# Hanging delta picking robot, four axes

**Who it is for**
- A supplier to machine builders, which fit the robot into their own sorting, assembly and packing cells.
- They need to pick small parts from a belt, turn them and set them down. They want one unit to bolt up and plug in.

**What it is**
- A three-arm delta robot that hangs from a frame, with a turning tool.

**Targets**
- Working circle 800 mm across, with at least 80 mm of vertical stroke everywhere in it.
- Payload 500 g, gripper included, at up to 5 g.
- 100 moves a minute.
- Tool at rest within 1 mm of its place, and within 0.5 degrees.
- Tool turns 180 degrees each way. A centred load of 2 kg cm² makes a half turn in 0.3 s.
- After a knock, a leg goes back on by hand, without tools.

**Limits**
- Moving robot, without gripper: within 1,100 mm diameter and 900 mm total height.
- Mass at most 30 kg.

**Fits to**
- Frame: three rows of three M6 screws, 50 mm pitch, 221 mm from the centre, 120 degrees apart.
- Gripper: 30 mm face, four M3 and a 3 mm dowel on a 23 mm circle.
- Supply 48 V DC, 2,500 W. CANopen, six inputs, two outputs. No separate drive cabinet.
- The cell's two-channel stop button. The arms must hold when power goes.

**Environment**
- Dry indoor cells up to 35 °C, behind the builder's guards. IP20, no washdown.
- No fans over the product.

**Business**
- 100 robots a year.
- Middle of the market: cost matters, but not ahead of accuracy and easy service.
- Processes and suppliers are open.

**Design reasoning**

**Reaching the rim with room to pick**

The circle and its stroke set the lengths. I put the shoulder axes 125 mm from the centre and the wrist balls 42 mm from the tool axis, with 290 mm arms that swing from 30 degrees up to 72 down. The near arm's upper limit then sets the top of the stroke at the rim, and the far arm's lower limit sets the bottom. With 600 mm rods these lie 451 and 455 mm under the shoulders, which leaves 4 mm of stroke. With 665 mm rods they lie at 517 and 613 mm, so I get 96 mm. The rods then lean sideways by asin(400/665) = 37 degrees, and every ball joint has to pass that.

**Three drives under one plate**

Each shoulder axis is tangential, so a motor in line with it lies along the edge of the plate. Three of them form a pinwheel and leave the centre free for the controller. Upright motors would need a bevel stage, with more play between motor and arm.

The plate is 8 mm 6061, laser-cut, with its dowel holes reamed on the mill. It weighs about 3.3 kg. In steel it would weigh 9.6 kg and take the robot from 26 kg to over 32.

For the torque I estimate 90 N in the worst-placed rod at 5 g. A pair gives 2 × 90 × 0.29 = 52 N m at the shoulder. Arm and rotor have about 0.053 kg m² at the shoulder. At 50 m/s² at the elbow they add 0.053 × 50/0.29 = 9 N m, so I need about 61 N m.

An 80 mm servo gives 2 N m at 15 A and takes 40 A at its peak. Through a 20:1 planetary reducer at 95% that makes 38 N m rated and 2 × 40/15 × 20 × 0.95 = 101 N m peak. The reducer is good for 50 and 110. A 10:1 reducer would stop at 51 N m. A 30:1 would more than double the rotor inertia felt at the arm. At 3,000 rpm the arm turns at 900 degrees/s. The controller holds each drive to 30 A, or 101 × 30/40 = 76 N m, to spare the arms if the tool jams.

Because there is to be no drive cabinet, each servo carries its own drive board, encoder and brake. I build it round a bought frameless motor: sawn 6063 extrusions for the housings, milled shields, a ground 42CrMo4 shaft. Only a power cable and a bus cable then run to each arm's drive. The 2 N m brake holds 40 N m at the arm, several times what gravity asks.

The reducer sits in a milled 6061 bracket with two dowels and two M8 bolts. At 300 a year I don't want casting patterns for a part that needs machining on most faces anyway. The cover is the exception. Its 294 mm deep, round-nosed shell is moulded in ABS, with 3 mm walls and 0.55 degrees of draft toward the nose.

**Legs that come off and go back on**

Universal joints would stay together in a knock and pass it on to the rods. I use open ball cups instead. Hardened 10 mm balls sit in acetal liners, and two springs at each end pull a rod pair together with 2 × 21 = 42 N. Under load along the rod I estimate that a cup stays on up to 620 N at full skew, against 90 N in work. A blow from the side throws it off. To refit it, one cup is drawn out by 6.5 mm, which takes about 2 × 34 N by hand. Only one cup may be drawn at a time, since twice that stretch would open the spring hooks. The model's assembly steps still draw both, and must change.

The rods are 12 × 10 mm carbon tubes, about 30 g each. Steel tubes of that size would weigh 150 g, and six of them would add more than the payload. The rod ends are 7075, turned, milled and bonded in a length jig.

The upper arm is 8 mm 7075 with three windows. At the last window the drive's peak gives 18 MPa in overall bending, and the chords bend as a frame for about 46 MPa more. Sideways it is much softer. Two rods at 90 N and 37 degrees push with 108 N, which makes about 110 MPa. The arm bows about 0.8 mm for each 10 N: 10 × 250³ / (3 × 71,000 × 940). It keeps the moving mass low, but counts against accuracy. The stress reverses with the moves, so fatigue must be worked out before release, and the arm thickened if needed.

**Turning the tool**

A telescopic shaft from the base would have to grow from 517 mm to √(400² + 613²) = 732 mm, with a joint at each end, and would take up the controller's place. I put a 136 g closed-loop stepper on the platform instead. The brief's half turn needs 4π/0.3² × 0.0002 = 0.028 N m for the load, and the motor is rated at 0.05. It drives through an acetal Oldham block with an interference fit, because its encoder can't see play beyond the shaft. Two 6802 bearings take the payload's tilting.

**Power, stop and cables**

Three drives at 30 A make 90 A. If that limit fails, they can take 40 A each, or 120 A, so the inlet is rated at 140 A and the contactor at 150 A. A chopper closes at 54 V into 0.82 ohm, which burns 54²/0.82 = 3.56 kW when the arms brake. Each contact of the stop button holds its own relay, and either relay drops the contactor and closes the brakes. A button in the controller's lid opens the brakes for service. If it kept them open, a slip of the hand would let arms and tool fall for as long as it is pressed, so a timer on the controller board ends each press after 0.1 s. A brake takes another 15 ms to close. From rest, even free fall is then only 9.81 × 0.115²/2 = 0.065 m.

The controller case has a deeper bay at its rear, so that fingers reach round the supply plug's 54 mm nut. The drives' cables lie under the plate and enter each bracket through a 14 mm gate, with their plugs already on. The one moving cable is tied along an arm and a rod, with a loop at each joint.

**Past the end of travel**

Upward, at 30.5 degrees, the arm meets a nitrile buffer that bears on the plate. An unbraked arm and rotor carry about 6.5 J, or 62 N m on average over 6 degrees. There is no lower stop: the controller's limit and the brakes hold the arms there. One must be added unless an arm can swing past harmlessly.

**Building and servicing**

The controller and its power parts go on the plate first. Each drive is built on its bracket, offered up, given its cables, dowelled and bolted. Then come stops, covers and arms with their sprung rods, then the platform, and last the moving cable's ties. A pair of rods comes off by hand, once the ties are cut on the one that carries the cable, and a worn liner is jacked out with an M3 screw. A drive unbolts from the plate with two M8 bolts once its arm and cover are off and its cables are unplugged.

**Check against the brief**

- Circle and stroke: met, 96 mm at the rim and 613 − 520 = 93 mm in one level band over the whole circle, since the near arm's upper limit lies at 520 mm a little inside the rim.
- Payload at 5 g: met on torque, by estimate 61 of the 76 N m that the controller allows. An off-centre load must stay within 2 mm of the tool axis (0.5 × 50 × 0.002 = 0.05 N m) or move more slowly.
- 100 moves a minute: to be tested. At 5 g the arms bow sideways by 8 to 9 mm and need time to settle. If that takes too long, they must be made stiffer.
- Position: to be tested. I estimate that reducer play alone takes up to 0.65 mm at the rim, and the arms' sideways bow comes on top. The bow repeats for a known load and can be corrected. If that isn't enough, the reducers need less play.
- Rotation error: to be tested, estimated at up to 0.4 degrees. Range met at 180 degrees each way; half turn met on torque.
- Refitting by hand: to be tested with users; it takes about 68 N.
- Envelope: met while the controller keeps the tool within its stroke. With all arms fully down at the centre, the tool face would hang 918 + 14 + 108 = 1,040 mm below the plate's top, so the controller must let the wrist balls go no lower than 613 mm under the shoulders, a limit that the model doesn't hold yet. In the stroke, the platform and its cable loop stay within 500 mm of the centre. The tool face reaches 613 + 14 + 108 = 735 mm below the plate's top, and the raised elbows stand about 50 mm above it, so 785 mm in all. The builder's frame must leave gaps for those elbows.
- Mass: met, 26 kg estimated.
- Frame and gripper: met, nine holes 221 mm out at 50 mm pitch, and a 30 mm face with a 23 mm circle.
- Supply: not shown. 2,500 W at 48 V is 52 A, and three drives at 30 A may ask for more. Their peak power must be worked out, and capped if too high.
- Bus, inputs and outputs: sockets drawn, circuits not in the model yet.
- Holding without power: met, 40 N m of brake at each arm against about 52/5 = 10 N m of weight. Stop circuit: to be tested on the first robot. Whoever releases the brakes must hold the platform. If a hand slips, arms and tool can still fall by up to 65 mm at each press, so before any robot is delivered the button must be tried with 500 g on the tool.
- Heat without fans: to be tested. I estimate a 43 K rise while holding rated torque, so 78 °C in a 35 °C room.
- IP20: to be tested at the contactor, which sits outside the case and so has finger-safe terminals. The vented covers rule out washdown.
- Cost: not costed, still to be done for 100 a year.

Three weak spots remain. In a full-speed crash with limits, motor and brake all failed, the buffer may put 105 to 130 N m on a reducer made for 110, so that reducer must be checked afterwards. Before release the buffer needs more give, or the reducer more strength. If the tool jams while the drives give their peak, I estimate up to 410 N in a rod. A skewed pair could then push an arm sideways with 2 × 410 × sin 37° = 490 N and bring it close to yield, so the controller holds each drive to 30 A. That leaves 490 × 30/40 = 368 N. What the arms' momentum adds in a jam at speed is still to be tested. And the moving cable's life is unproven, and needs a bending test.

design.py (build123d, millimetres) builds the pieces and their assembly, and ends with product, the parts list, where each made piece names the folder of its shop programs. Its other words: bodies: what moves as one, the first standing still; joins: how the copies of a body hold; joints: a tree, each at 0 in the pose drawn; loops: pins that close a linkage; couples: gears, screws, belts and cables; springs: their two ends; cables: drawn only; order: each copy with the way it comes from, and how far; show: about six seconds of the product at work; stands: false if it is held, hung or bolted down; mounted: what a wall, door or bench holds; carries: the load of its use; yearly: how many are made in a year; spec: the ratings, loads, sizes and flows of such a product; drives: what moves each axis; tools: tool points with their payload; unit: two parts of one bought reducer or screw; tolerances: datums, sizes and fits that matter, by piece. Part 1 of 3:

FILE: design.py
"""Ceiling-hung delta picking robot: 800 mm working diameter, 500 g payload, three 48 V servo arms and a tool rotation."""

import math

from build123d import *


def polar(radius, degrees):
    return (radius * math.cos(math.radians(degrees)), radius * math.sin(math.radians(degrees)))


def turned(spots, *angles):
    """The spots turned about the origin by each of the angles."""
    return [polar(math.hypot(x, y), math.degrees(math.atan2(y, x)) + a) for a in angles for x, y in spots]


def ring(diameter, count, first=0):
    return [polar(diameter / 2, first + 360 * k / count) for k in range(count)]


def on(z, spots=((0, 0),)):
    return [(x, y, z) for x, y in spots]


# ---------------------------------------------------------------- axes and links
SECTORS = (0, 120, 240)
PLATE_T = 8
SHOULDER_R = 125  # centre line to a shoulder axis
SHOULDER_DROP = 100  # plate's underside to the shoulder axes
ARM_L = 290
ROD_L = 665
PAIR = 85  # between the two balls of a pair
WRIST_R = 42  # tool axis to the line of a ball pair
LIFT = 20  # arms above level: the homing pose
SWING_UP, SWING_DOWN = 30, 72  # the 800 mm circle is reached from 517 to 613 mm under the shoulders
TOOL_TURN = 180
RATIO = 20
FLANGE_FACE = -14  # tool face, from the plane of the wrist balls

ELBOW_R = SHOULDER_R + polar(ARM_L, LIFT)[0]
LEAN = math.degrees(math.asin((ELBOW_R - WRIST_R) / ROD_L))  # rods from plumb
WRIST_Z = -FLANGE_FACE
ELBOW_Z = WRIST_Z + polar(ROD_L, LEAN)[0]
SHOULDER_Z = ELBOW_Z - polar(ARM_L, LIFT)[1]
PLATE_Z = SHOULDER_Z + SHOULDER_DROP
PLATE_TOP = PLATE_Z + PLATE_T

# ---------------------------------------------------------------- fits and fasteners
LEAD = 0.5  # lead-in chamfer of seats and spigots
PILOT_PLAY = 0.04  # off the spigot
DOWEL_FIT, PIVOT_PRESS = 0.03, 0.02  # undersize reamer where a dowel is pressed in, oversize where it slips
PLATE_ZONE, FOOT_ZONE = 0.03, 0.02  # position of a bracket's two dowel holes, in the plate and in its foot
BEARING_PRESS = 0.01  # m5 seats
PITCH = {2.5: 0.45, 3: 0.5, 4: 0.7, 5: 0.8, 6: 1, 8: 1.25, 16: 1.5}
CLEAR = {2.5: 2.9, 3: 3.4, 4: 4.5, 5: 5.5, 6: 6.6, 8: 9}
COUNTERBORE = {4: 7.5, 5: 9.5}
CAP_HEAD = {2.5: (4.5, 2), 3: (5.5, 2.5), 4: (7, 3), 5: (8.5, 4), 8: (13, 6)}  # ISO 4762: head, hexagon
BUTTON_HEAD = {3: (5.7, 1.65, 2), 4: (7.6, 2.2, 2.5)}  # ISO 7380: head, height, hexagon
SUNK_D, SUNK_H = 5.6, 1.55  # ISO 10642 M2.5
WASHER_T, LOCK_WASHER_T = 1.6, 2  # M8
CLIP_T, CLIP_GROOVE_W = 1, 1.1  # DIN 471

# ---------------------------------------------------------------- base plate
PLATE_D = 440
TAB_W, TAB_R, TAB_TURN = 125, 235, 30
TAB_HOLE_R, TAB_PITCH = 221, 50
PORT_D, PORT_AT = 42, 113  # cable opening over each drive
EYE_AT, EYE_TURN = 83, -20
EYE_OD, EYE_ID, EYE_H, EYE_COLLAR, EYE_SHANK = 28, 16, 31, 15, 15
BOLT_AT, BOLT_SPAN = 59, 84
DOWEL_D, DOWEL_L, DOWEL_IN_PLATE = 6, 12, 4
BLIND_DOWEL_AT = 28
BLOCK_SCREWS = (21, 51)  # outward from the shoulder axis
CLAMP_L, CLAMP_W, CLAMP_H, CLAMP_PITCH = 28, 10, 5, 16
CLAMP_GROOVE, CLAMP_BRIDGE_W, CLAMP_BRIDGE_H = 6, 8.5, 8  # a tunnel 6 wide and 6 high grips a 6.5 mm signal cable from the cell
CLAMP_AT = (80, 114)
UNIT_AT, UNIT_PITCH = (135, -73), 78  # braking resistor and contactor, either side of the rear tab's line
CONVERTER_AT = (86, -45)  # beside the contactor
CASE_FIXING_XS, CASE_LINE = (-33, 42), 9.5
CASE_BACK_LINE, BLIND_TAP = 163, 5.5  # the converter and the case's rear end hang on blind threads
EARTH_AT = -83

TAB_HOLES = turned([(k * TAB_PITCH, TAB_HOLE_R) for k in (-1, 0, 1)], *[a + TAB_TURN for a in SECTORS])
PORTS = turned([(PORT_AT, SHOULDER_R)], *SECTORS)
EYE_HOLES = turned([(EYE_AT, SHOULDER_R)], *SECTORS)
BOLT_HOLES = turned([(BOLT_AT, SHOULDER_R + s * BOLT_SPAN / 2) for s in (-1, 1)], *SECTORS)
DOWEL_HOLES = turned([(BOLT_AT, SHOULDER_R)], *SECTORS)
BLIND_DOWEL_HOLES = turned([(BLIND_DOWEL_AT, SHOULDER_R)], *SECTORS)
BLOCK_HOLES = turned([(0, SHOULDER_R + x) for x in BLOCK_SCREWS], *SECTORS)
CLAMP_HOLES = turned([(s * CLAMP_AT[0] + k * CLAMP_PITCH / 2, CLAMP_AT[1]) for s in (-1, 1) for k in (-1, 1)], TAB_TURN)
UNIT_HOLES = turned([(s * UNIT_AT[0], UNIT_AT[1] + k * UNIT_PITCH / 2) for s in (-1, 1) for k in (-1, 1)], TAB_TURN)
CASE_HOLES, CASE_BACK_HOLES = (turned([(x, line) for x in CASE_FIXING_XS], TAB_TURN) for line in (CASE_LINE, CASE_BACK_LINE))
CONVERTER_HOLES = turned([(CONVERTER_AT[0], CONVERTER_AT[1] + s * UNIT_PITCH / 2) for s in (-1, 1)], TAB_TURN)
EARTH_HOLES = turned([(EARTH_AT, CASE_LINE)], TAB_TURN)

# ---------------------------------------------------------------- drive: X outward, Y up, Z along the shoulder axis from the arm's middle
COVER_R, NOSE_AT = 59, 256
COVER_DRAFT = 0.55  # the cover narrows toward its nose, to leave the mould
COVER_WALL = 3
COVER_EDGE_R = 1.5
COVER_GAP = 0.3  # to the plate
COVER_SCREW_AT = 27
COVER_SCREW_YS = {1: (19, 44, 69), -1: (4, 28)}  # outer side; inner side, under the controller
VENT_W, VENT_PITCH, VENT_COUNT, VENT_LAST, VENT_SPAN = 3, 8.8, 15, 280, 90
VENT_SPINE = 6
BADGE_L, BADGE_H, BADGE_T, BADGE_AT, BADGE_Y = 100, 42, 0.8, 136, 53  # name plate
TOP_SLOT_W = 48  # under the eye and the opening

BRACKET_AT, BRACKET_T = 19, 16
BRACKET_R = COVER_R - COVER_WALL - 0.3
FOOT_L, FOOT_W, FOOT_T = 51, 108, 18
CABLE_HOLE_D, CABLE_HOLE_AT, CABLE_GATE = 26, (-28, 64), 14  # the cables are laid in from the side with their plugs on; the cover shuts the gate
BRACKET_TAP = 9

BLOCK_T, BLOCK_IN, BLOCK_KNEE, BLOCK_OUT, BLOCK_LOW, BLOCK_TOE = 24, 3, 56, 89, 51, 60
BLOCK_SLOT, BLOCK_SEAT = 10, 82  # the arm swings up between the cheeks
OVERRUN, BUFFER_GIVE = 0.5, 6
BUFFER_AT, BUFFER_W, BUFFER_T = 60, 18, 8
BUFFER_WELL, WELL_R = (59, 83), 3  # from, to: it leaves the rubber room to bulge
BUFFER_EAR, BUFFER_HEAD, BUFFER_NIP = 2.5, 3, 0.3  # the plate nips the head on two ledges of the block

ARM_T, BOSS_T = 8, 12
HUB_D, TIP_D, TIP_BOSS_D = 66, 24, 18
HUB_BORE, HUB_PCD, HUB_DOWEL, HUB_SINK = 16, 40, 5, 5.5
HUB_SCREWS = ring(HUB_PCD, 8, 90)[1:]
HUB_DOWELS = ring(HUB_PCD, 8, 90)[:1]
WINDOWS = ((43, 18, 13, 124, 13), (133, 12, 12, 206, 9.5), (211, 9, 9, 273, 6))  # start, half height and corner there; end, half height there
ARM_TAPER = math.degrees(math.asin((HUB_D - TIP_D) / 2 / ARM_L))

# planetary reducer with flange output
GEAR_FLANGE_D, GEAR_NOSE_D, GEAR_NOSE_AT = 50, 64, 12
GEAR_RIM_D, GEAR_RIM_T, GEAR_PCD = 86, 6, 79
GEAR_BODY_D, GEAR_END, GEAR_SPIGOT_D, GEAR_BACK_PCD = 68, 86, 50, 59
GEAR_INPUT_D, GEAR_INPUT_AT = 30, 68
GEAR_AT = BRACKET_AT + BRACKET_T
GEAR_SCREWS = ring(GEAR_PCD, 8, 22.5)
ADAPTER_T, ADAPTER_BORE, ADAPTER_SEAT = 18, 36, 9
ADAPTER_SCREWS = ring(GEAR_BACK_PCD, 4, 45)
ACCESS_D, ACCESS_AT = 6, 8  # way for the key to the input hub's set screw
MOTOR_AT = GEAR_END + ADAPTER_T

# 80 mm servo, 630 W: stations behind its flange face
FRAME, FRAME_CORNER_D, FRAME_NOTCH, NOTCH_R = 80, 104, 26, 6
PILOT_D, PILOT_H, RECESS_H = 70, 3, 3.5  # IEC-style servo flange: 70 pilot, four holes on 90
FLANGE_HOLES = ring(90, 4, 45)
TIE_HOLES, LONG_HOLES = ring(81, 4, 30), ring(81, 4, 60)
TIE_SINK, TIE_TAP = 4.5, 11
PROFILE_BORE, FLUTE_W, FLUTE_DEEP, FLUTE_PITCH = 66, 3, 2, 6
HOUSING_AT, REAR_AT, BRAKE_HOUSING_AT, BASE_AT, CAP_AT, CAP_END = 10, 70, 82, 114, 122, 166
SEAL = (17, 30, 7)
FRONT_BEARING, FRONT_BEARING_AT, FRONT_HUB_D, FRONT_HUB_END = (17, 35, 10), 7, 42, 21  # 6003: it locates the rotor, each ring between a shoulder and a circlip
FRONT_CLIP_D, FRONT_CLIP_T, SHAFT_CLIP_D = 37, 1.5, 16.2  # DIN 472 for 35, DIN 471 for 17
REAR_BEARING, REAR_BEARING_AT, REAR_HUB_D = (15, 32, 9), 65, 40  # 6002
WAVE_OD, WAVE_ID, WAVE_T, WAVE_H, WAVE_FREE = 31.6, 26.4, 0.4, 1.6, 2.6
REAR_BORE, REAR_HUB_H = 26, 9
REAR_CLIP_D, REAR_CLIP_T, REAR_FLOAT = 33.7, 1.2, 0.5  # DIN 472; the bearing floats against the wave washer
STACK_AT, STACK_L, STATOR_BORE, WINDING_H, WINDING_D = 24, 32, 41, 6, 64
ROTOR_D, ROTOR_BORE, ROTOR_OVER = 40, 20, 2
GLUE_PLAY = 0.05
STATOR_SHRINK = 0.09  # the housing goes on at 150 C; 0.03 of grip is left when the motor is 75 K warm
SHAFT_D, SHAFT_L, SHAFT_COLLAR_D, BRAKE_SEAT_D, TAIL_D, TAIL_END = 14, 30, 22, 12, 8, 132
DRIVE_KEY, DRIVE_KEY_AT, DRIVE_KEY_DEEP = (5, 20), -17, 3  # DIN 6885
BRAKE_KEY, BRAKE_KEY_DEEP = (4, 10), 2.5
BRAKE_D, BRAKE_L, BRAKE_HUB_D, BRAKE_HUB_L, BRAKE_CLIP_D = 56, 26, 20, 13, 11.5
BRAKE_AT = BRAKE_HOUSING_AT + PILOT_H
BRAKE_ROOM_D, BRAKE_ROOM = 60, 2  # recess in the drive base: the base seats on the brake housing, clear of the brake
BRAKE_HUB_AT = BRAKE_AT + 1
BRAKE_KEY_AT = BRAKE_HUB_AT + BRAKE_HUB_L / 2
BRAKE_SCREWS, BRAKE_SEAT, BRAKE_TAP = ring(49, 3, 30), 22, 9
PHASE_SLOT, PHASE_AT, BRAKE_LEAD_D, BRAKE_LEAD_AT = (23, 9), (0, 28.5), 9, (-14, -20)  # the leads pass with their plugs on
HEAD_TOP, HEAD_R, HEAD_WALL, HEAD_BEVEL, REGISTER_H = 80, 15, 4, 14, 1.5  # the drive's head stands higher than the motor
HEAD_MID = (HEAD_TOP - FRAME / 2) / 2
HEAD_SCREWS = [(x, y) for x in (-32, 32) for y in (-32, 72)]
TAIL_HOLE_D = 10
ENCODER_D, ENCODER_H, ENCODER_EAR_T = 36, 11, 3
ENCODER_AT = CAP_AT + REGISTER_H
ENCODER_SCREWS = ring(44, 2)
ENCODER_HUB_D, ENCODER_SET_AT = 14, 3
SOCKET_M, SOCKET_FLANGE_D, SOCKET_FACE, SOCKET_TAIL, PLUG_L = 16, 20, 4, 13, 40
POWER_THREAD, POWER_NUT_D, POWER_BARREL_L, POWER_PLUG_L = 17, 22, 10, 50  # M17 x 1 coupling
POWER_SOCKET_AT, BUS_SOCKET_AT = (-16, 58), (12, 56)
CAP_ROOM = 35
FIN_SLOT, FIN_PITCH, FIN_SLOTS, FIN_H, FIN_L = 4, 7, 8, 6, 94  # the fins end short of the cover's round nose
BOARD_T, SPACER_STUD = 1.6, 6
DRIVE_BOARD, DRIVE_BOARD_R, DRIVE_POST_L = (68, 100), 12, 28  # it stands on the drive base, and is plugged in before the cap goes on
DRIVE_BOARD_AT = ENCODER_AT + DRIVE_POST_L
DRIVE_BOARD_HOLES = [(s * x, y) for x, y in ((28, 42.5), (29.5, 5.5), (26, -43)) for s in (-1, 1)]
DC_PLUG, BUS_PLUG, ENCODER_PLUG, THERMISTOR_PLUG = (-12.5, 41), (-29.5, -9), (0, -46), (6, -11.5)  # from the board's middle
PAD, PAD_AT = (42, 10), (0, 23)  # gap pad behind the bridge, from the board's middle
PAD_FREE, PAD_T = 2, 1.5  # squeezed by a quarter
PAD_FACE = DRIVE_BOARD_AT + BOARD_T + PAD_T - CAP_AT

# ---------------------------------------------------------------- ball joints and rods
BALL_D, BALL_PLAY = 10, 0.04
NECK_D, NECK_R, NECK_END, CONE_END = 5, 1.2, 7, 10.5
STUD_D, STUD_FLATS, STUD_SEAT, STUD_THREAD, RELIEF_D, RELIEF_W = 11, 9, 19.5, 9, 3.8, 1.6
STUD_TAP = 11
SEAT_X = PAIR / 2 - STUD_SEAT  # where a stud seats, from the middle of its pair
PIN_D, PIN_SHANK = 11, 8
CUP_R, CUP_RIM, CUP_BACK, CUP_BLEND = 9, 1.5, 8, 3
LINER_D, LINER_DEEP, LINER_R, LINER_PRESS = 14, 6.5, 4, 0.08
# The seat takes half the ball and runs on past its equator with a little draft. With no friction and a pair skewed by 37 degrees, a cup stays on up to 620 N
# along its rod; 500 g at 5 g make 90 N there, the brakes 165 N and the drives' peak 410 N. A blow from the side still throws it off
LINER_DRAFT, LINER_LEAD = 3, 0.4
SEAT_R = (BALL_D + LINER_PRESS) / 2  # as moulded: the press closes it to the ball's size
LINER_JACK_D = 2.5  # an M3 screw, turned into this hole, jacks a worn liner out
END_D, END_L, END_NECK_D, END_TAPER, SCOOP_FROM = 13, 55, 11, 30, 10
TUBE_D, TUBE_BORE = 12, 10
SPIGOT_L, SPIGOT_PLAY = 25, 0.15  # bonded
LINK_AT, PIVOT_D, PIVOT_L = 43, 3, 20  # the springs clear the arm when all three arms are fully up
YOKE_T, YOKE_W, YOKE_H, YOKE_REACH, YOKE_BEND = 1.5, 18, 8, 18, 1.5
HOOK_HOLE, HOOK_PITCH = 1.6, 3.5  # a spring's hook goes round the bar between two holes
BUSH_D, BUSH_BORE, BUSH_L, BUSH_FLANGE_D, BUSH_FLANGE_T, BUSH_BARB = 4.5, 3.1, 3, 7.5, 0.75, 0.3
SPRING_D, SPRING_WIRE, SPRING_COILS, SPRING_FREE, SPRING_SPAN = 4.5, 0.8, 43, 41, 7
HOOK_AT = YOKE_REACH - YOKE_T  # the hooks bear on the webs' inner faces
SPRING_L = PAIR - 2 * HOOK_AT

# ---------------------------------------------------------------- platform: heights from the plane of its balls
PLATFORM_T, BAR_W, WEB_T, WAIST_R = 10, 10, 5, 31
PLATFORM_HOLE_D, PLATFORM_HOLE_AT = 3, (-19, 32)
PLATFORM_HUB_D, PLATFORM_HUB_END = 30, -8.5
TOOL_BEARING, TOOL_BEARING_AT, TOOL_SHOULDER_D = (15, 24, 5), -7, 22  # a pair of 6802 takes the payload's tilting moment
TOOL_CLIP_AT = TOOL_BEARING_AT + 2 * TOOL_BEARING[2]
MOUNT_D, MOUNT_T = 46, 3.5
MOUNT_TURN = 60
MOUNT_SCREWS = ring(38, 4)
STEPPER_W, STEPPER_L, STEPPER_CORNER, STEPPER_EDGE = 28, 36, 4, 1.5
STEPPER_PILOT, STEPPER_PILOT_H, STEPPER_SHAFT, STEPPER_SHAFT_L = 22, 2, 5, 12  # NEMA 11
STEPPER_FLATS = 4
STEPPER_SCREWS = [(x, y) for x in (-11.5, 11.5) for y in (-11.5, 11.5)]
STEPPER_PLUG_AT = 8
# Driven directly, the flange holds 500 g at 5 g with its centre within 2 mm of the axis, and turns 2.4 kg cm2 by 180 degrees in 0.25 s; other loads go more slowly.
STEPPER_AT = PLATFORM_T / 2 + MOUNT_T
FLANGE_D, FLANGE_T = 30, 4.5
SPINDLE_D, SPINDLE_TOP, SPINDLE_CLIP_D, SPINDLE_BORE = 17.5, 5.8, 14.3, 6
# Oldham coupling: the block is sprung into its pocket and onto the stepper's flats, and slides one way in each, so the stepper takes torque only and without play
COUPLING, COUPLING_R, COUPLING_H, COUPLING_FLOAT = (8, 10), 2, 6, 0.5
COUPLING_PRESS, SLOT_PRESS, COUPLING_BAND, COUPLING_LEAD = 0.03, 0.07, 0.015, 0.3  # over the pocket; under the flats; each width, plus or minus; lead-ins
COUPLING_AT = SPINDLE_TOP - COUPLING_H
TOOL_HOLES, TOOL_DOWELS = ring(23, 4, 45), ring(23, 1, 90)  # tool face: four M3 and a 3 mm dowel

# ---------------------------------------------------------------- controller: Z down from the plate, Y toward its front
CASE_L, CASE_FRONT, CASE_REAR, CASE_T, CASE_AT = 110, 90, -132, 1.5, (-7, 45)
CASE_W, CASE_MID = CASE_FRONT - CASE_REAR, (CASE_FRONT + CASE_REAR) / 2
CASE_SCREWS = [(x - CASE_AT[0], CASE_AT[1] - line) for line in (CASE_LINE, CASE_BACK_LINE) for x in CASE_FIXING_XS]
POWER_BOARD, POWER_BOARD_AT = (100, 104), (0, 35)
CONTROL_BOARD, CONTROL_BOARD_AT = (100, 106), (0, -72)
POWER_POSTS = [(-45, 82), (45, 82), (-45, -12), (45, -12), (-45, 33), (24, 17)]
CONTROL_POSTS = [(x, y) for y in (-102, -63, -24) for x in (-45, 45)]
LID_POSTS, BAY_POSTS, BOARD_SCREWS = POWER_POSTS[:2], CONTROL_POSTS[:2], POWER_POSTS[2:] + CONTROL_POSTS[2:]
CASE_POSTS = LID_POSTS + BAY_POSTS + BOARD_SCREWS
CLINCH_D, CLINCH_L, LID_POST_L = 4.2, 6, 50
BOARD_TOP = CLINCH_L + BOARD_T
LID_AT = BOARD_TOP + LID_POST_L
CASE_H = LID_AT - 0.2
# The case's rear end is a deeper bay, so that the supply plug's 54 mm coupling nut has 18 mm or more of room for the fingers all round.
BAY_AT, BAY_DROP, RISER_GAP = -90, 15, 0.5
BAY_H, BAY_POST_L = CASE_H + BAY_DROP, LID_POST_L + BAY_DROP
LID_SLOT, LID_SLOT_PITCH, LID_SLOTS, LID_ROWS = (3, 40), 7, 9, 100
BUTTON_M, BUTTON_AT, BUTTON_DEEP = 12, (0, 12), 23  # brake release
LOW_LEVEL, HIGH_LEVEL = 21, 43
WALLS = {"rear": (0, -1), "front": (0, 1), "left": (-1, 0), "right": (1, 0)}
SIGNAL_D, FEED_D, POWER_D, EARTH_D, CORE_D = 5.5, 8, 10, 3.5, 3.6  # cables; a single 2.5 mm2 core
# Each hole passes its cable's plug or lug; the grommet is on the cable before that is crimped.
SIGNAL_HOLE, FEED_HOLE, POWER_HOLE, EARTH_HOLE = 16, 16, 20, 10
INLET_M, INLET_NUT_T = 32, 4
# wall, place along it, depth, hole
BUS_WAYS = [("right", -34, LOW_LEVEL, SIGNAL_HOLE), ("left", 58, LOW_LEVEL, SIGNAL_HOLE), ("right", 36, HIGH_LEVEL, SIGNAL_HOLE)]
POWER_WAYS = [("right", -34, HIGH_LEVEL, POWER_HOLE), ("left", 58, HIGH_LEVEL, POWER_HOLE), ("right", 59, HIGH_LEVEL, POWER_HOLE)]
RESISTOR_WAY = ("front", -14, HIGH_LEVEL, POWER_HOLE)
CONTACTOR_WAYS = [("right", y, LOW_LEVEL, FEED_HOLE) for y in (50, 71)]
COIL_WAY = ("right", 14, HIGH_LEVEL, SIGNAL_HOLE)
CONVERTER_WAY = ("front", 30, 33, SIGNAL_HOLE)
EARTH_WAY = ("front", -38, HIGH_LEVEL, EARTH_HOLE)
TOOL_WAY, RELIEF_FLATS = ("right", -114, 38, 11.1), 10  # a strain relief bushing holds the one cable that moves
IO_WAY, FIELD_WAY, INLET_WAY = ("rear", 40, 56, SOCKET_M), ("rear", 40, LOW_LEVEL, SOCKET_M), ("rear", -14, 48, INLET_M)
SIGNAL_WAYS = [*BUS_WAYS, COIL_WAY, CONVERTER_WAY]
GROMMET_WAYS = [*SIGNAL_WAYS, *POWER_WAYS, RESISTOR_WAY, *CONTACTOR_WAYS, EARTH_WAY]
CASE_WAYS = [*GROMMET_WAYS, IO_WAY, FIELD_WAY, INLET_WAY]
CONVERTER, CONTACTOR, RESISTOR = (30, 90, 14), (40, 90, 38), (36, 90, 12)
# Every socket of both boards faces the lid.
BUS_HEADERS, TOOL_HEADER, COIL_HEADER, FEED_HEADER = [(30, -34), (-32, -24), (32, -24)], (31, -80), (15, -24), (-2, -34)
IO_HEADER, FIELD_HEADER, BUTTON_HEADER = (6, -62), (20, -104), (3, -24)
LINK_HEADERS = [(-6, -24), (-3, -10)]  # to the precharge relay: on the controller board, on the power board
OUTLETS, RESISTOR_OUTLET, CONVERTER_OUTLET = [(34, -4), (-34, 58), (9, 77.5)], (RESISTOR_WAY[1], 36), (13, -8)
FEED_STUD, SWITCHED_STUD = ((24, way[1]) for way in CONTACTOR_WAYS)
PLUS_STUD, MINUS_STUD = (24, 35), (-14, 1)
SMALL_PLUG_H, FEED_PLUG_H, XT60_H, LUG_L = 8, 12, 14, 24
TOOL_CABLE_D, TIE_W, TIE_T = 4, 2.5, 1
ARM_TIES, ROD_TIES, WRIST_TIE = (100, 190), (110, 330, 550), 16.5


# ================================================================ features
UP, DOWN = (0, 0, 1), (0, 0, -1)
FOOTED = (Align.CENTER, Align.CENTER, Align.MIN)


def disc(d, z0, z1, spots=((0, 0),), mode=Mode.ADD):
    with Locations(*on(z0, spots)):
        Cylinder(d / 2, z1 - z0, align=FOOTED, mode=mode)


def hole(d, depth, mouths, way, lead=0):
    """Holes that run along way from their mouths, with a lead-in if they take a fit."""
    with Locations(*[Plane(m, z_dir=way).location for m in mouths]):
        Cylinder(d / 2, depth, align=FOOTED, mode=Mode.SUBTRACT)
        if lead:
            Cone(d / 2 + lead, d / 2, lead, align=FOOTED, mode=Mode.SUBTRACT)


def drilled_depth(m, depth):
    return depth + 2 * PITCH[m]


def tapped(m, depth, mouths, way):
    """Blind threads, with the tap drill running on under them."""
    hole(m, depth, mouths, way)
    hole(m - PITCH[m], drilled_depth(m, depth), mouths, way)


def spigot(d, root, tip):
    """A centring spigot with its lead-in."""
    with Locations(Plane((0, 0, root), z_dir=(0, 0, tip - root)).location):
        Cylinder(d / 2, abs(tip - root) - LEAD, align=FOOTED)
        with Locations((0, 0, abs(tip - root) - LEAD)):
            Cone(d / 2, d / 2 - LEAD, LEAD, align=FOOTED)


def half_section(points):
    """A turned piece's half section from its (radius, z) corners."""
    with BuildSketch(Plane.XZ) as section:
        with BuildLine():
            Polyline(*points, close=True)
        make_face()
    return section.sketch


def hexagon(flats, z0, z1, mode=Mode.ADD):
    extrude(Pos(0, 0, z0) * Face(Wire.make_polygon(on(0, ring(flats / math.cos(math.pi / 6), 6)))), z1 - z0, dir=UP, mode=mode)


# ================================================================ base
def plate_outline():
    with BuildSketch() as outline:
        Circle(PLATE_D / 2)
        with PolarLocations(0, 3, TAB_TURN):
            Rectangle(TAB_W, TAB_R, align=(Align.CENTER, Align.MIN))
    return outline.sketch


def make_base_plate():
    with BuildPart() as plate:
        extrude(plate_outline(), PLATE_T)
        hole(PORT_D, PLATE_T, on(0, PORTS), UP)
        hole(CLEAR[6], PLATE_T, on(0, TAB_HOLES), UP)
        hole(CLEAR[8], PLATE_T, on(0, BOLT_HOLES), UP)
        hole(CLEAR[4], PLATE_T, on(0, UNIT_HOLES), UP)
        hole(DOWEL_D + DOWEL_FIT, PLATE_T, on(0, DOWEL_HOLES), UP, LEAD)
        hole(DOWEL_D + DOWEL_FIT, DOWEL_IN_PLATE + 0.5, on(0, BLIND_DOWEL_HOLES), UP, LEAD)
        for m, spots in ((6, EYE_HOLES), (5, BLOCK_HOLES), (4, CLAMP_HOLES), (3, CASE_HOLES + EARTH_HOLES)):
            hole(m, PLATE_T, on(0, spots), UP)
        tapped(3, BLIND_TAP, on(0, CASE_BACK_HOLES + CONVERTER_HOLES), UP)
    return plate.part


def clamp_outline():
    with BuildSketch() as outline:
        RectangleRounded(CLAMP_L, CLAMP_W, 3)
    return outline.sketch


CLAMP_SCREWS = ring(CLAMP_PITCH, 2)


def make_cable_clamp():
    with BuildPart() as clamp:
        extrude(clamp_outline(), CLAMP_H)
        Box(CLAMP_BRIDGE_W, CLAMP_W, CLAMP_BRIDGE_H, align=FOOTED)
        with BuildSketch(Plane.XZ):
            SlotOverall(2 * CLAMP_GROOVE, CLAMP_GROOVE, rotation=90)
        extrude(amount=CLAMP_W, both=True, mode=Mode.SUBTRACT)
        hole(CLEAR[4], CLAMP_H, on(0, CLAMP_SCREWS), UP)
    return clamp.part


def belly(radius, top):
    """The drive's outline seen along its axis: round below, square above."""
    with BuildSketch() as outline:
        with BuildLine():
            Polyline((radius, 0), (radius, top), (-radius, top), (-radius, 0))
            ThreePointArc((-radius, 0), (0, -radius), (radius, 0))
        make_face()
    return outline.sketch


BRACKET_BOLTS = [(s * BOLT_SPAN / 2, SHOULDER_DROP, BOLT_AT - BRACKET_AT) for s in (-1, 1)]
BRACKET_DOWELS = [(0, SHOULDER_DROP, z - BRACKET_AT) for z in (BLIND_DOWEL_AT, BOLT_AT)]


def bracket_side_holes(side):
    return [(side * BRACKET_R, y, COVER_SCREW_AT - BRACKET_AT) for y in COVER_SCREW_YS[side]]


def foot_outline():
    with BuildSketch() as outline:
        with Locations((0, SHOULDER_DROP - FOOT_T / 2)):
            Rectangle(FOOT_W, FOOT_T)
    return outline.sketch


def gate_outline():
    """From the cable hole out through the bracket's inner side."""
    with BuildSketch() as outline:
        with Locations((-BRACKET_R, CABLE_HOLE_AT[1])):
            SlotCenterToCenter(2 * (BRACKET_R + CABLE_HOLE_AT[0]), CABLE_GATE)
    return outline.sketch


def make_drive_bracket():
    with BuildPart() as bracket:
        extrude(belly(BRACKET_R, SHOULDER_DROP), BRACKET_T)
        extrude(foot_outline(), FOOT_L)
        hole(GEAR_NOSE_D, BRACKET_T, on(BRACKET_T), DOWN, LEAD)
        tapped(4, BRACKET_TAP, on(BRACKET_T, GEAR_SCREWS), DOWN)
        hole(CABLE_HOLE_D, BRACKET_T, on(BRACKET_T, [CABLE_HOLE_AT]), DOWN, 1)
        hole(CABLE_HOLE_D, BRACKET_T, on(0, [CABLE_HOLE_AT]), UP, 1)
        extrude(gate_outline(), BRACKET_T, mode=Mode.SUBTRACT)
        hole(8, FOOT_T, BRACKET_BOLTS, (0, -1, 0))
        hole(DOWEL_D - DOWEL_FIT, DOWEL_L - DOWEL_IN_PLATE, BRACKET_DOWELS, (0, -1, 0), LEAD)
        for side in (-1, 1):
            tapped(4, BRACKET_TAP, bracket_side_holes(side), (-side, 0, 0))
    return bracket.part


COVER_AT, COVER_TOP = BRACKET_AT, SHOULDER_DROP - COVER_GAP


def cover_radius(z):
    return COVER_R - (z - COVER_AT) * math.tan(math.radians(COVER_DRAFT))


def cover_body(wall=0):
    """The cover as one solid, or with wall the room inside it."""
    high = 2 * COVER_TOP
    with BuildPart() as body:
        extrude(Pos(0, 0, COVER_AT) * belly(COVER_R - wall, high), NOSE_AT - COVER_AT, dir=UP, taper=COVER_DRAFT)
        radius = cover_radius(NOSE_AT) - wall
        with BuildSketch(Plane.XY.offset(NOSE_AT)):
            with BuildLine():
                Polyline((0, -radius), (0, COVER_TOP), (radius, COVER_TOP), (radius, 0))
                RadiusArc((radius, 0), (0, -radius), radius)
            make_face()
        revolve(axis=Axis((0, 0, NOSE_AT), (0, -1, 0)), revolution_arc=180)
        split(bisect_by=Plane((0, COVER_TOP - wall, COVER_AT), z_dir=(0, *polar(1, COVER_DRAFT))), keep=Keep.BOTTOM)
        fillet(body.faces().sort_by(Axis.Y)[-1].edges().sort_by(Axis.Z)[1:], COVER_EDGE_R)
    return body.part


def roof_opening():
    """Round the bracket's foot, and under the eye and the plate's opening."""
    foot = BRACKET_AT + FOOT_L + 1
    with BuildPart() as opening:
        extrude(Pos(0, 0, COVER_AT) * belly(COVER_R - COVER_WALL, 2 * COVER_TOP), foot - COVER_AT, dir=UP, taper=COVER_DRAFT)
        with BuildSketch(Plane.XZ.offset(-COVER_TOP - 1)):
            with Locations((0, foot)):
                Trapezoid(TOP_SLOT_W, PORT_AT + PORT_D / 2 + 4 - foot, 89, align=(Align.CENTER, Align.MIN))
        extrude(amount=2 * COVER_WALL + 1)
    return opening.part


def vent_blades():
    """The belly's slots, as the drafted blades that form them."""
    length = (VENT_SPAN - VENT_SPINE) / 2
    with BuildPart() as blades:
        with BuildSketch(Plane.XZ.offset(15)):
            with Locations(*[(s * (VENT_SPINE + length) / 2, VENT_LAST - k * VENT_PITCH) for k in range(VENT_COUNT) for s in (-1, 1)]):
                Rectangle(length, VENT_W - 0.6)
        extrude(amount=COVER_R - 10, taper=-0.7)
    return blades.part


def cover_holes(side):
    return [(side * cover_radius(COVER_SCREW_AT), y, COVER_SCREW_AT) for y in COVER_SCREW_YS[side]]


def make_drive_cover():
    with BuildPart() as cover:
        add(cover_body())
        for void in (cover_body(COVER_WALL), roof_opening(), vent_blades()):
            add(void, mode=Mode.SUBTRACT)
        for side in (-1, 1):
            hole(CLEAR[4], 2 * COVER_WALL, [(x + side, y, z) for x, y, z in cover_holes(side)], (-side, 0, 0))
    return cover.part


def badge_outline():
    with BuildSketch() as outline:
        RectangleRounded(BADGE_L, BADGE_H, 1)
    return outline.sketch


def make_name_plate():
    with BuildPart() as plate:
        extrude(badge_outline(), BADGE_T)
    return plate.part


def block_outline():
    with BuildSketch() as outline:
        Polygon((BLOCK_IN, SHOULDER_DROP), (BLOCK_IN, BLOCK_LOW), (BLOCK_KNEE, BLOCK_LOW), (BLOCK_OUT, BLOCK_TOE), (BLOCK_OUT, SHOULDER_DROP), align=None)
    return outline.sketch


BUFFER_SLOPE = SWING_UP + OVERRUN - ARM_TAPER
ROOF_SLOPE = BUFFER_SLOPE + BUFFER_GIVE
WELL_L, WELL_AT = BUFFER_WELL[1] - BUFFER_WELL[0], sum(BUFFER_WELL) / 2
LEDGE_AT, LEDGE_L = SHOULDER_DROP - BUFFER_HEAD + BUFFER_NIP, BUFFER_EAR + 1


def arm_edge(x, slope):
    """The point of the arm's top edge at x, when that edge rises at slope."""
    return x, HUB_D / 2 / math.cos(math.radians(slope)) + x * math.tan(math.radians(slope))


def well_outline(ledge=0.0):
    """The buffer's well in the block's top face, or with ledge the recess of its head."""
    with BuildSketch(Plane.XZ.offset(-SHOULDER_DROP)) as outline:
        with Locations((WELL_AT, 0)):
            RectangleRounded(WELL_L + 2 * ledge, BLOCK_SLOT, WELL_R)
    return outline.sketch


def make_stop_block():
    with BuildPart() as block:
        extrude(block_outline(), BLOCK_T / 2, both=True)
        with Locations(Rot(0, 0, ROOF_SLOPE)):
            Box(4 * BLOCK_OUT, HUB_D, BLOCK_SLOT, mode=Mode.SUBTRACT)
        seats = [(x, BLOCK_SEAT, 0) for x in BLOCK_SCREWS]
        hole(CLEAR[5], SHOULDER_DROP, seats, (0, 1, 0))
        hole(COUNTERBORE[5], SHOULDER_DROP, seats, (0, -1, 0))
        extrude(well_outline(), SHOULDER_DROP - BLOCK_LOW, mode=Mode.SUBTRACT)
        extrude(well_outline(LEDGE_L), SHOULDER_DROP - LEDGE_AT, mode=Mode.SUBTRACT)
    return block.part


def buffer_outline():
    inner, outer = BUFFER_AT, BUFFER_AT + BUFFER_W
    with BuildSketch() as outline:
        Polygon(arm_edge(inner, BUFFER_SLOPE), arm_edge(outer, BUFFER_SLOPE), (outer, SHOULDER_DROP), (inner, SHOULDER_DROP), align=None)
        with Locations((WELL_AT, SHOULDER_DROP)):
            Rectangle(WELL_L + 2 * BUFFER_EAR, BUFFER_HEAD, align=(Align.CENTER, Align.MAX))
        fillet(outline.vertices(), 0.5)
    return outline.sketch


def make_stop_buffer():
    with BuildPart() as buffer:
        extrude(buffer_outline(), BUFFER_T / 2, both=True)
    return buffer.part


# ================================================================ servo
def flange_outline():
    with BuildSketch() as outline:
        Rectangle(FRAME, FRAME)
        Circle(FRAME_CORNER_D / 2, mode=Mode.INTERSECT)
    return outline.sketch


def frame_outline(fluted=False):
    """The motor's square, notched for the flange screws; the extrusion has cooling flutes."""
    with BuildSketch() as outline:
        Rectangle(FRAME, FRAME)
        with GridLocations(2 * FRAME_NOTCH + FRAME, 2 * FRAME_NOTCH + FRAME, 2, 2):
            RectangleRounded(FRAME, FRAME, NOTCH_R, mode=Mode.SUBTRACT)
        if fluted:
            with PolarLocations(FRAME / 2, 4):
                with GridLocations(0, FLUTE_PITCH, 1, 5):
                    RectangleRounded(2 * FLUTE_DEEP, FLUTE_W, 1, mode=Mode.SUBTRACT)
    return outline.sketch


def make_motor_adapter():
    with BuildPart() as adapter:
        extrude(flange_outline(), ADAPTER_T)
        hole(ADAPTER_BORE, ADAPTER_T, on(0), UP)
        hole(GEAR_SPIGOT_D, RECESS_H, on(0), UP, LEAD)
        hole(PILOT_D, RECESS_H, on(ADAPTER_T), DOWN, LEAD)
        hole(CLEAR[4], ADAPTER_T, on(0, ADAPTER_SCREWS), UP)
        hole(COUNTERBORE[4], ADAPTER_T, on(ADAPTER_SEAT, ADAPTER_SCREWS), UP)
        hole(5, ADAPTER_T, on(0, FLANGE_HOLES), UP)
        hole(ACCESS_D, FRAME / 2, [(0, -FRAME / 2, ACCESS_AT)], (0, 1, 0))
    return adapter.part


COLLAR_AT = FRONT_BEARING_AT + FRONT_BEARING[2]


def make_front_shield():
    with BuildPart() as shield:
        extrude(flange_outline(), HOUSING_AT)
        spigot(PILOT_D - PILOT_PLAY, 0, -PILOT_H)
        spigot(PILOT_D - PILOT_PLAY, HOUSING_AT, HOUSING_AT + PILOT_H)
        disc(FRONT_HUB_D, HOUSING_AT, FRONT_HUB_END)
        hole(SEAL[1], FRONT_HUB_END + PILOT_H, on(-PILOT_H), UP, LEAD)
        hole(FRONT_BEARING[1], FRONT_HUB_END - FRONT_BEARING_AT, on(FRONT_HUB_END), DOWN, LEAD)
        hole(FRONT_CLIP_D, FRONT_CLIP_T + 0.1, on(COLLAR_AT), UP)
        hole(CLEAR[5], HOUSING_AT, on(0, FLANGE_HOLES), UP)
        hole(CLEAR[4], HOUSING_AT, on(0, TIE_HOLES), UP)
        hole(COUNTERBORE[4], TIE_SINK, on(0, TIE_HOLES), UP)
    return shield.part


HOUSING_L, BRAKE_HOUSING_L = REAR_AT - HOUSING_AT, BASE_AT - BRAKE_HOUSING_AT


def make_stator_housing():
    with BuildPart() as housing:
        extrude(frame_outline(fluted=True), HOUSING_L)
        hole(PROFILE_BORE, HOUSING_L, on(0), UP)
        hole(PILOT_D, RECESS_H, on(0), UP, LEAD)
        hole(PILOT_D, REAR_AT - STACK_AT - STACK_L, on(HOUSING_L), DOWN, LEAD)
        hole(PILOT_D - STATOR_SHRINK, REAR_AT - STACK_AT, on(HOUSING_L), DOWN)  # stator seat
        tapped(4, TIE_TAP, on(0, TIE_HOLES), UP)
        tapped(4, TIE_TAP, on(HOUSING_L, TIE_HOLES), DOWN)
    return housing.part


REAR_T = BRAKE_HOUSING_AT - REAR_AT
REAR_SEAT = REAR_BEARING_AT + REAR_BEARING[2] + WAVE_H - REAR_AT
REAR_CLIP_AT = REAR_BEARING_AT - REAR_FLOAT - REAR_CLIP_T - REAR_AT


def phase_slot():
    with BuildSketch() as slot:
        with Locations(PHASE_AT):
            SlotOverall(*PHASE_SLOT)
    return slot.sketch


def make_rear_shield():
    with BuildPart() as shield:
        extrude(frame_outline(), REAR_T)
        spigot(PILOT_D - PILOT_PLAY, 0, -PILOT_H)
        spigot(PILOT_D - PILOT_PLAY, REAR_T, REAR_T + PILOT_H)
        disc(REAR_HUB_D, -REAR_HUB_H, 0)
        hole(REAR_BORE, REAR_T + PILOT_H, on(0), UP)
        hole(REAR_BEARING[1], REAR_HUB_H + REAR_SEAT, on(-REAR_HUB_H), UP, LEAD)
        hole(REAR_CLIP_D, REAR_CLIP_T + 0.1, on(REAR_CLIP_AT), UP)
        extrude(phase_slot(), 2 * REAR_T, both=True, mode=Mode.SUBTRACT)
        hole(CLEAR[4], REAR_T, on(0, TIE_HOLES), UP)
        hole(COUNTERBORE[4], TIE_SINK, on(REAR_T, TIE_HOLES), DOWN)
        hole(4, REAR_T, on(0, LONG_HOLES), UP)
        tapped(3, BRAKE_TAP, on(REAR_T + PILOT_H, BRAKE_SCREWS), DOWN)
    return shield.part


def make_brake_housing():
    with BuildPart() as housing:
        extrude(frame_outline(fluted=True), BRAKE_HOUSING_L)
        hole(PROFILE_BORE, BRAKE_HOUSING_L, on(0), UP)
        hole(PILOT_D, RECESS_H, on(0), UP, LEAD)
        hole(PILOT_D, RECESS_H, on(BRAKE_HOUSING_L), DOWN, LEAD)
        hole(CLEAR[4], BRAKE_HOUSING_L, on(0, LONG_HOLES), UP)
    return housing.part


def head_outline():
    with BuildSketch() as outline:
        with Locations((0, HEAD_MID)):
            RectangleRounded(FRAME, HEAD_TOP + FRAME / 2, HEAD_R)
    return outline.sketch


def head_room(play=0.0):
    with BuildSketch() as room:
        with Locations((0, HEAD_MID)):
            Rectangle(FRAME - 2 * (HEAD_WALL + play), HEAD_TOP + FRAME / 2 - 2 * (HEAD_WALL + play))
        chamfer(room.vertices(), HEAD_BEVEL)
        fillet(room.vertices(), 7)
    return room.sketch


BASE_T = CAP_AT - BASE_AT
REGISTER_PLAY = 0.15


def facing(spot):
    """The place on the motor's end that lies opposite a place on the drive board."""
    return -spot[0], spot[1] + HEAD_MID


DRIVE_POSTS = [facing(spot) for spot in DRIVE_BOARD_HOLES]


def make_drive_base():
    top = BASE_T + REGISTER_H
    with BuildPart() as base:
        extrude(head_outline(), BASE_T)
        extrude(head_room(REGISTER_PLAY), top)  # register for the cap
        spigot(PILOT_D - PILOT_PLAY, 0, -PILOT_H)
        hole(BRAKE_ROOM_D, BRAKE_ROOM, on(-PILOT_H), UP)
        for d, spots in ((TAIL_HOLE_D, [(0, 0)]), (BRAKE_LEAD_D, [BRAKE_LEAD_AT]), (CLEAR[4], LONG_HOLES), (4, HEAD_SCREWS), (3, ENCODER_SCREWS), (SOCKET_M, [POWER_SOCKET_AT, BUS_SOCKET_AT])):
            hole(d, top + PILOT_H, on(top, spots), DOWN)
        extrude(phase_slot(), top, both=True, mode=Mode.SUBTRACT)
        hole(COUNTERBORE[4], TIE_SINK + REGISTER_H, on(top, LONG_HOLES), DOWN)
        tapped(3, SPACER_STUD + 1, on(top, DRIVE_POSTS), DOWN)
    return base.part


CAP_L = CAP_END - CAP_AT
FIN_XS = [(k - (FIN_SLOTS - 1) / 2) * FIN_PITCH for k in range(FIN_SLOTS)]


def pad_outline():
    with BuildSketch() as outline:
        with Locations(facing(PAD_AT)):
            RectangleRounded(*PAD, 2)
    return outline.sketch

def make_drive_cap():
    with BuildPart() as cap:
        extrude(head_outline(), CAP_L)
        extrude(head_room(), CAP_ROOM, mode=Mode.SUBTRACT)
        extrude(Pos(0, 0, CAP_ROOM) * pad_outline(), CAP_ROOM - PAD_FACE, dir=DOWN)  # takes the bridge's heat
        with Locations(*[(x, HEAD_MID, CAP_L - FIN_H) for x in FIN_XS]):
            Box(FIN_SLOT, 2 * FRAME, FIN_H, align=FOOTED, mode=Mode.SUBTRACT)
        with Locations(*[(0, HEAD_MID + s * FIN_L, CAP_L - FIN_H) for s in (-1, 1)]):
            Box(2 * FRAME, FIN_L, FIN_H, align=FOOTED, mode=Mode.SUBTRACT)
        hole(CLEAR[4], CAP_L, on(0, HEAD_SCREWS), UP)
    return cap.part


ROTOR_AT = STACK_AT - ROTOR_OVER
BRAKE_CLIP_AT, SHAFT_CLIP_AT = BRAKE_HUB_AT + BRAKE_HUB_L, FRONT_BEARING_AT - CLIP_GROOVE_W
FRONT_SEAT_D, REAR_SEAT_D = FRONT_BEARING[0] + BEARING_PRESS, REAR_BEARING[0] + BEARING_PRESS
# diameter, from, to
SHAFT_STEPS = [(SHAFT_D - 0.02, -SHAFT_L, -PILOT_H - 1), (FRONT_SEAT_D, -PILOT_H - 1, COLLAR_AT), (SHAFT_COLLAR_D, COLLAR_AT, ROTOR_AT), (ROTOR_BORE - GLUE_PLAY, ROTOR_AT, REAR_BEARING_AT),
               (REAR_SEAT_D, REAR_BEARING_AT, BRAKE_HUB_AT), (BRAKE_SEAT_D - 0.02, BRAKE_HUB_AT, BRAKE_CLIP_AT + 4), (TAIL_D - 0.02, BRAKE_CLIP_AT + 4, TAIL_END)]


def shaft_profile():
    """(radius, z) corners from the output end to the tail; each step that something slides onto has a lead-in."""
    points = []
    for d, z0, z1 in SHAFT_STEPS:
        r = d / 2
        points += [(r - LEAD, z0), (r, z0 + LEAD)] if z1 <= COLLAR_AT else [(r, z0)]
        points += [(r, z1 - LEAD), (r - LEAD, z1)] if z0 >= ROTOR_AT else [(r, z1)]
    return points


def make_motor_shaft():
    with BuildPart() as shaft:
        revolve(half_section([(0, -SHAFT_L), *shaft_profile(), (0, TAIL_END)]), Axis.Z)
        for d, z in ((SHAFT_CLIP_D, SHAFT_CLIP_AT), (BRAKE_CLIP_D, BRAKE_CLIP_AT)):
            disc(FRAME, z, z + CLIP_GROOVE_W, mode=Mode.SUBTRACT)
            disc(d, z, z + CLIP_GROOVE_W)
        for d, (width, length), z, deep in ((SHAFT_D, DRIVE_KEY, DRIVE_KEY_AT, DRIVE_KEY_DEEP), (BRAKE_SEAT_D, BRAKE_KEY, BRAKE_KEY_AT, BRAKE_KEY_DEEP)):
            with BuildSketch(Plane.XZ.offset(-d / 2)):
                with Locations((0, z)):
                    SlotOverall(length, width, rotation=90)
            extrude(amount=deep, mode=Mode.SUBTRACT)
    return shaft.part


def circuit_board(size, holes, middle=(0, 0), corner=3):
    with BuildPart() as board:
        with BuildSketch():
            with Locations(middle):
                RectangleRounded(*size, corner)
            with Locations(*holes):
                Circle(1.6, mode=Mode.SUBTRACT)
        extrude(amount=BOARD_T)
    return board.part


def make_drive_board():
    return circuit_board(DRIVE_BOARD, DRIVE_BOARD_HOLES, corner=DRIVE_BOARD_R)


# ================================================================ arms and rods
def arm_outline():
    near, far = polar(HUB_D / 2, 90 - ARM_TAPER), polar(TIP_D / 2, 90 - ARM_TAPER)
    with BuildSketch() as outline:
        with BuildLine():
            Line(near, (ARM_L + far[0], far[1]))
            ThreePointArc((ARM_L + far[0], far[1]), (ARM_L + TIP_D / 2, 0), (ARM_L + far[0], -far[1]))
            Line((ARM_L + far[0], -far[1]), (near[0], -near[1]))
            ThreePointArc((near[0], -near[1]), (-HUB_D / 2, 0), near)
        make_face()
    return outline.sketch


def window_outline(start, high, corner, end, low):
    """A tapering slot: round at its outer end, with two round corners at its inner one."""
    near, far = Vector(start + corner, high - corner), Vector(end - low, 0)
    tilt = math.degrees(math.acos((corner - low) / (far - near).length) + math.atan2(-near.Y, far.X - near.X))
    a, b = near + Vector(polar(corner, tilt)), far + Vector(polar(low, tilt))
    with BuildSketch() as outline:
        with BuildLine():
            RadiusArc((start, near.Y), a, corner)
            Line(a, b)
            ThreePointArc(b, (end, 0), (b.X, -b.Y))
            Line((b.X, -b.Y), (a.X, -a.Y))
            RadiusArc((a.X, -a.Y), (start, -near.Y), corner)
            if high > corner:
                Line((start, -near.Y), (start, near.Y))
        make_face()
    return outline.sketch


def make_upper_arm():
    face, tip = BOSS_T / 2, [(ARM_L, 0)]
    with BuildPart() as arm:
        extrude(arm_outline(), ARM_T / 2, both=True)
        disc(HUB_D, -face, face)
        disc(TIP_BOSS_D, -face, face, tip)
        for window in WINDOWS:
            extrude(window_outline(*window), ARM_T, both=True, mode=Mode.SUBTRACT)
        hole(HUB_BORE, BOSS_T, on(face), DOWN, LEAD)
        hole(HUB_DOWEL - DOWEL_FIT, BOSS_T, on(face, HUB_DOWELS), DOWN, LEAD)
        hole(PIN_SHANK, BOSS_T, on(-face, tip), UP, LEAD)
        hole(CLEAR[5], BOSS_T, on(-face, HUB_SCREWS), UP)
        hole(COUNTERBORE[5], HUB_SINK, on(-face, HUB_SCREWS), UP)
    return arm.part


PIN_END = SEAT_X - 0.5  # short of the sleeve's end, so that the stud clamps sleeve and arm


def pin_profile():
    shank = (PIN_SHANK - 0.03) / 2
    return [(PIN_D / 2 - LEAD, -SEAT_X), (PIN_D / 2, LEAD - SEAT_X), (PIN_D / 2, -BOSS_T / 2), (shank, -BOSS_T / 2), (shank, PIN_END - LEAD), (shank - LEAD, PIN_END)]


def make_elbow_pin():
    with BuildPart() as pin:
        revolve(half_section([(0, -SEAT_X), *pin_profile(), (0, PIN_END)]), Axis.Z)
        tapped(5, STUD_TAP, on(-SEAT_X), UP)
        tapped(5, STUD_TAP, on(PIN_END), DOWN)
    return pin.part


SLEEVE_L = SEAT_X - BOSS_T / 2


def make_elbow_sleeve():
    with BuildPart() as sleeve:
        disc(PIN_D, 0, SLEEVE_L)
        hole(PIN_SHANK, SLEEVE_L, on(0), UP, 0.3)
    return sleeve.part


BALL_R = (BALL_D - BALL_PLAY) / 2
NECK_ARC = (NECK_D / 2 + NECK_R, math.sqrt((BALL_R + NECK_R) ** 2 - (NECK_D / 2 + NECK_R) ** 2))  # centre of the blend from ball to neck
BALL_END = tuple(v * BALL_R / (BALL_R + NECK_R) for v in NECK_ARC)
STUD_END = STUD_SEAT + STUD_THREAD


def stud_section():
    with BuildSketch(Plane.XZ) as section:
        with BuildLine():
            ThreePointArc((0, -BALL_R), (BALL_R, 0), BALL_END)
            RadiusArc(BALL_END, (NECK_D / 2, NECK_ARC[1]), NECK_R)
            Polyline((NECK_D / 2, NECK_ARC[1]), (NECK_D / 2, NECK_END), (STUD_D / 2, CONE_END), (STUD_D / 2, STUD_SEAT), (RELIEF_D / 2, STUD_SEAT), (RELIEF_D / 2, STUD_SEAT + RELIEF_W),
                     (2.5, STUD_SEAT + RELIEF_W), (2.5, STUD_END - 0.6), (1.9, STUD_END), (0, STUD_END), (0, -BALL_R))
        make_face()
        fillet(section.vertices().sort_by_distance((NECK_D / 2, NECK_END))[0], NECK_R)
    return section.sketch


def make_ball_stud():
    with BuildPart() as stud:
        revolve(stud_section(), Axis.Z)
        with Locations(*[(0, s * (STUD_FLATS + STUD_D) / 2, NECK_END) for s in (-1, 1)]):
            Box(STUD_D, STUD_D, STUD_END, align=FOOTED, mode=Mode.SUBTRACT)  # spanner flats
    return stud.part


def liner_section(d):
    """Half section of the liner's outside, and of its pocket: mouth toward +z."""
    with BuildSketch(Plane.XZ) as section:
        with Locations((0, CUP_RIM)):
            Rectangle(d / 2, CUP_RIM + LINER_DEEP, align=(Align.MIN, Align.MAX))
        fillet(section.vertices().group_by(Axis.Y)[0].sort_by(Axis.X)[-1], LINER_R)
    return section.sketch


SEAT_END = polar(SEAT_R, -LINER_DRAFT)
MOUTH_R = SEAT_END[0] + (CUP_RIM - LINER_LEAD - SEAT_END[1]) * math.tan(math.radians(LINER_DRAFT))


def liner_seat():
    """Half section of the ball's seat, with its mouth and lead-in."""
    with BuildSketch(Plane.XZ) as section:
        with BuildLine():
            ThreePointArc((0, -SEAT_R), polar(SEAT_R, -45), SEAT_END)
            Polyline(SEAT_END, (MOUTH_R, CUP_RIM - LINER_LEAD), (MOUTH_R + LINER_LEAD, CUP_RIM), (0, CUP_RIM), (0, -SEAT_R))
        make_face()
    return section.sketch


def make_cup_liner():
    with BuildPart() as liner:
        revolve(liner_section(LINER_D + LINER_PRESS), Axis.Z)
        revolve(liner_seat(), Axis.Z, mode=Mode.SUBTRACT)
        hole(LINER_JACK_D, LINER_DEEP, on(0), DOWN)
    return liner.part


CUP_END = (END_NECK_D / 2, math.sqrt(CUP_R**2 - (END_NECK_D / 2) ** 2))  # where the cup's ball meets the neck
SPIGOT_R = (TUBE_BORE - SPIGOT_PLAY) / 2
SCOOP_R = ((END_TAPER - SCOOP_FROM) ** 2 + (END_D / 2 - CUP_RIM) ** 2) / (END_D - 2 * CUP_RIM)
END_TIP = END_L + SPIGOT_L


def rod_end_section():
    with BuildSketch(Plane.XZ) as section:
        with BuildLine():
            ThreePointArc((0, -CUP_R), (CUP_R, 0), CUP_END)
            Polyline(CUP_END, (END_D / 2, END_TAPER), (END_D / 2, END_L), (SPIGOT_R, END_L), (SPIGOT_R, END_TIP - LEAD), (SPIGOT_R - LEAD, END_TIP), (0, END_TIP), (0, -CUP_R))
        make_face()
        fillet(section.vertices().sort_by_distance(CUP_END)[0], CUP_BLEND)
    return section.sketch


def make_rod_end():
    """Along Z from the ball's centre; the cup opens toward +X."""
    with BuildPart() as end:
        revolve(rod_end_section(), Axis.Z)
        with BuildSketch(Plane.XZ):  # rim, and the scoop that clears the stud
            with Locations((CUP_RIM + SCOOP_R, SCOOP_FROM)):
                Circle(SCOOP_R)
                Rectangle(2 * SCOOP_R, 4 * CUP_R, align=(Align.CENTER, Align.MAX))
            with Locations((-CUP_BACK, 0)):
                Rectangle(CUP_R, 2 * CUP_R, align=(Align.MAX, Align.CENTER))
        extrude(amount=CUP_R, both=True, mode=Mode.SUBTRACT)
        revolve(Rot(0, 90, 0) * liner_section(LINER_D), Axis.X, mode=Mode.SUBTRACT)
        hole(PIVOT_D - PIVOT_PRESS, END_D, [(0, END_D / 2, LINK_AT)], (0, -1, 0))
    return end.part


HOOK_HOLES = [(YOKE_REACH, s * SPRING_SPAN / 2, t * HOOK_PITCH / 2) for s in (-1, 1) for t in (-1, 1)]


def make_spring_yoke():
    """About its pivot, which runs along Y; the web lies toward +X."""
    with BuildPart() as yoke:
        with BuildSketch():
            for wall, mode in ((0, Mode.ADD), (YOKE_T, Mode.SUBTRACT)):
                RectangleRounded(2 * (YOKE_REACH - wall), YOKE_W - 2 * wall, YOKE_BEND + YOKE_T - wall, mode=mode)
        extrude(amount=YOKE_H / 2, both=True)
        with BuildSketch(Plane.XZ):
            with Locations((YOKE_REACH, 0)):
                SlotCenterToCenter(2 * YOKE_REACH, YOKE_H)
        extrude(amount=YOKE_W, both=True, mode=Mode.INTERSECT)
        hole(BUSH_D, YOKE_W, [(0, YOKE_W / 2, 0)], (0, -1, 0))
        hole(HOOK_HOLE, YOKE_T, HOOK_HOLES, (-1, 0, 0))
    return yoke.part


def make_link_spring():
    with BuildPart() as spring:
        disc(SPRING_D, 0, SPRING_L)
        hole(SPRING_D - 2 * SPRING_WIRE, SPRING_L, on(0), UP)
    return spring.part


# ================================================================ platform
def platform_outline():
    inner, outer = WRIST_R - BAR_W / 2, WRIST_R + BAR_W / 2
    with BuildSketch() as outline:
        with BuildLine():
            for a in SECTORS:
                bar = turned([(-SEAT_X, inner), (-SEAT_X, outer), (SEAT_X, outer), (SEAT_X, inner)], a)
                Polyline(*bar)
                ThreePointArc(bar[-1], polar(WAIST_R, a + 30), turned([(-SEAT_X, inner)], a - 120)[0])
        make_face()
    return outline.sketch
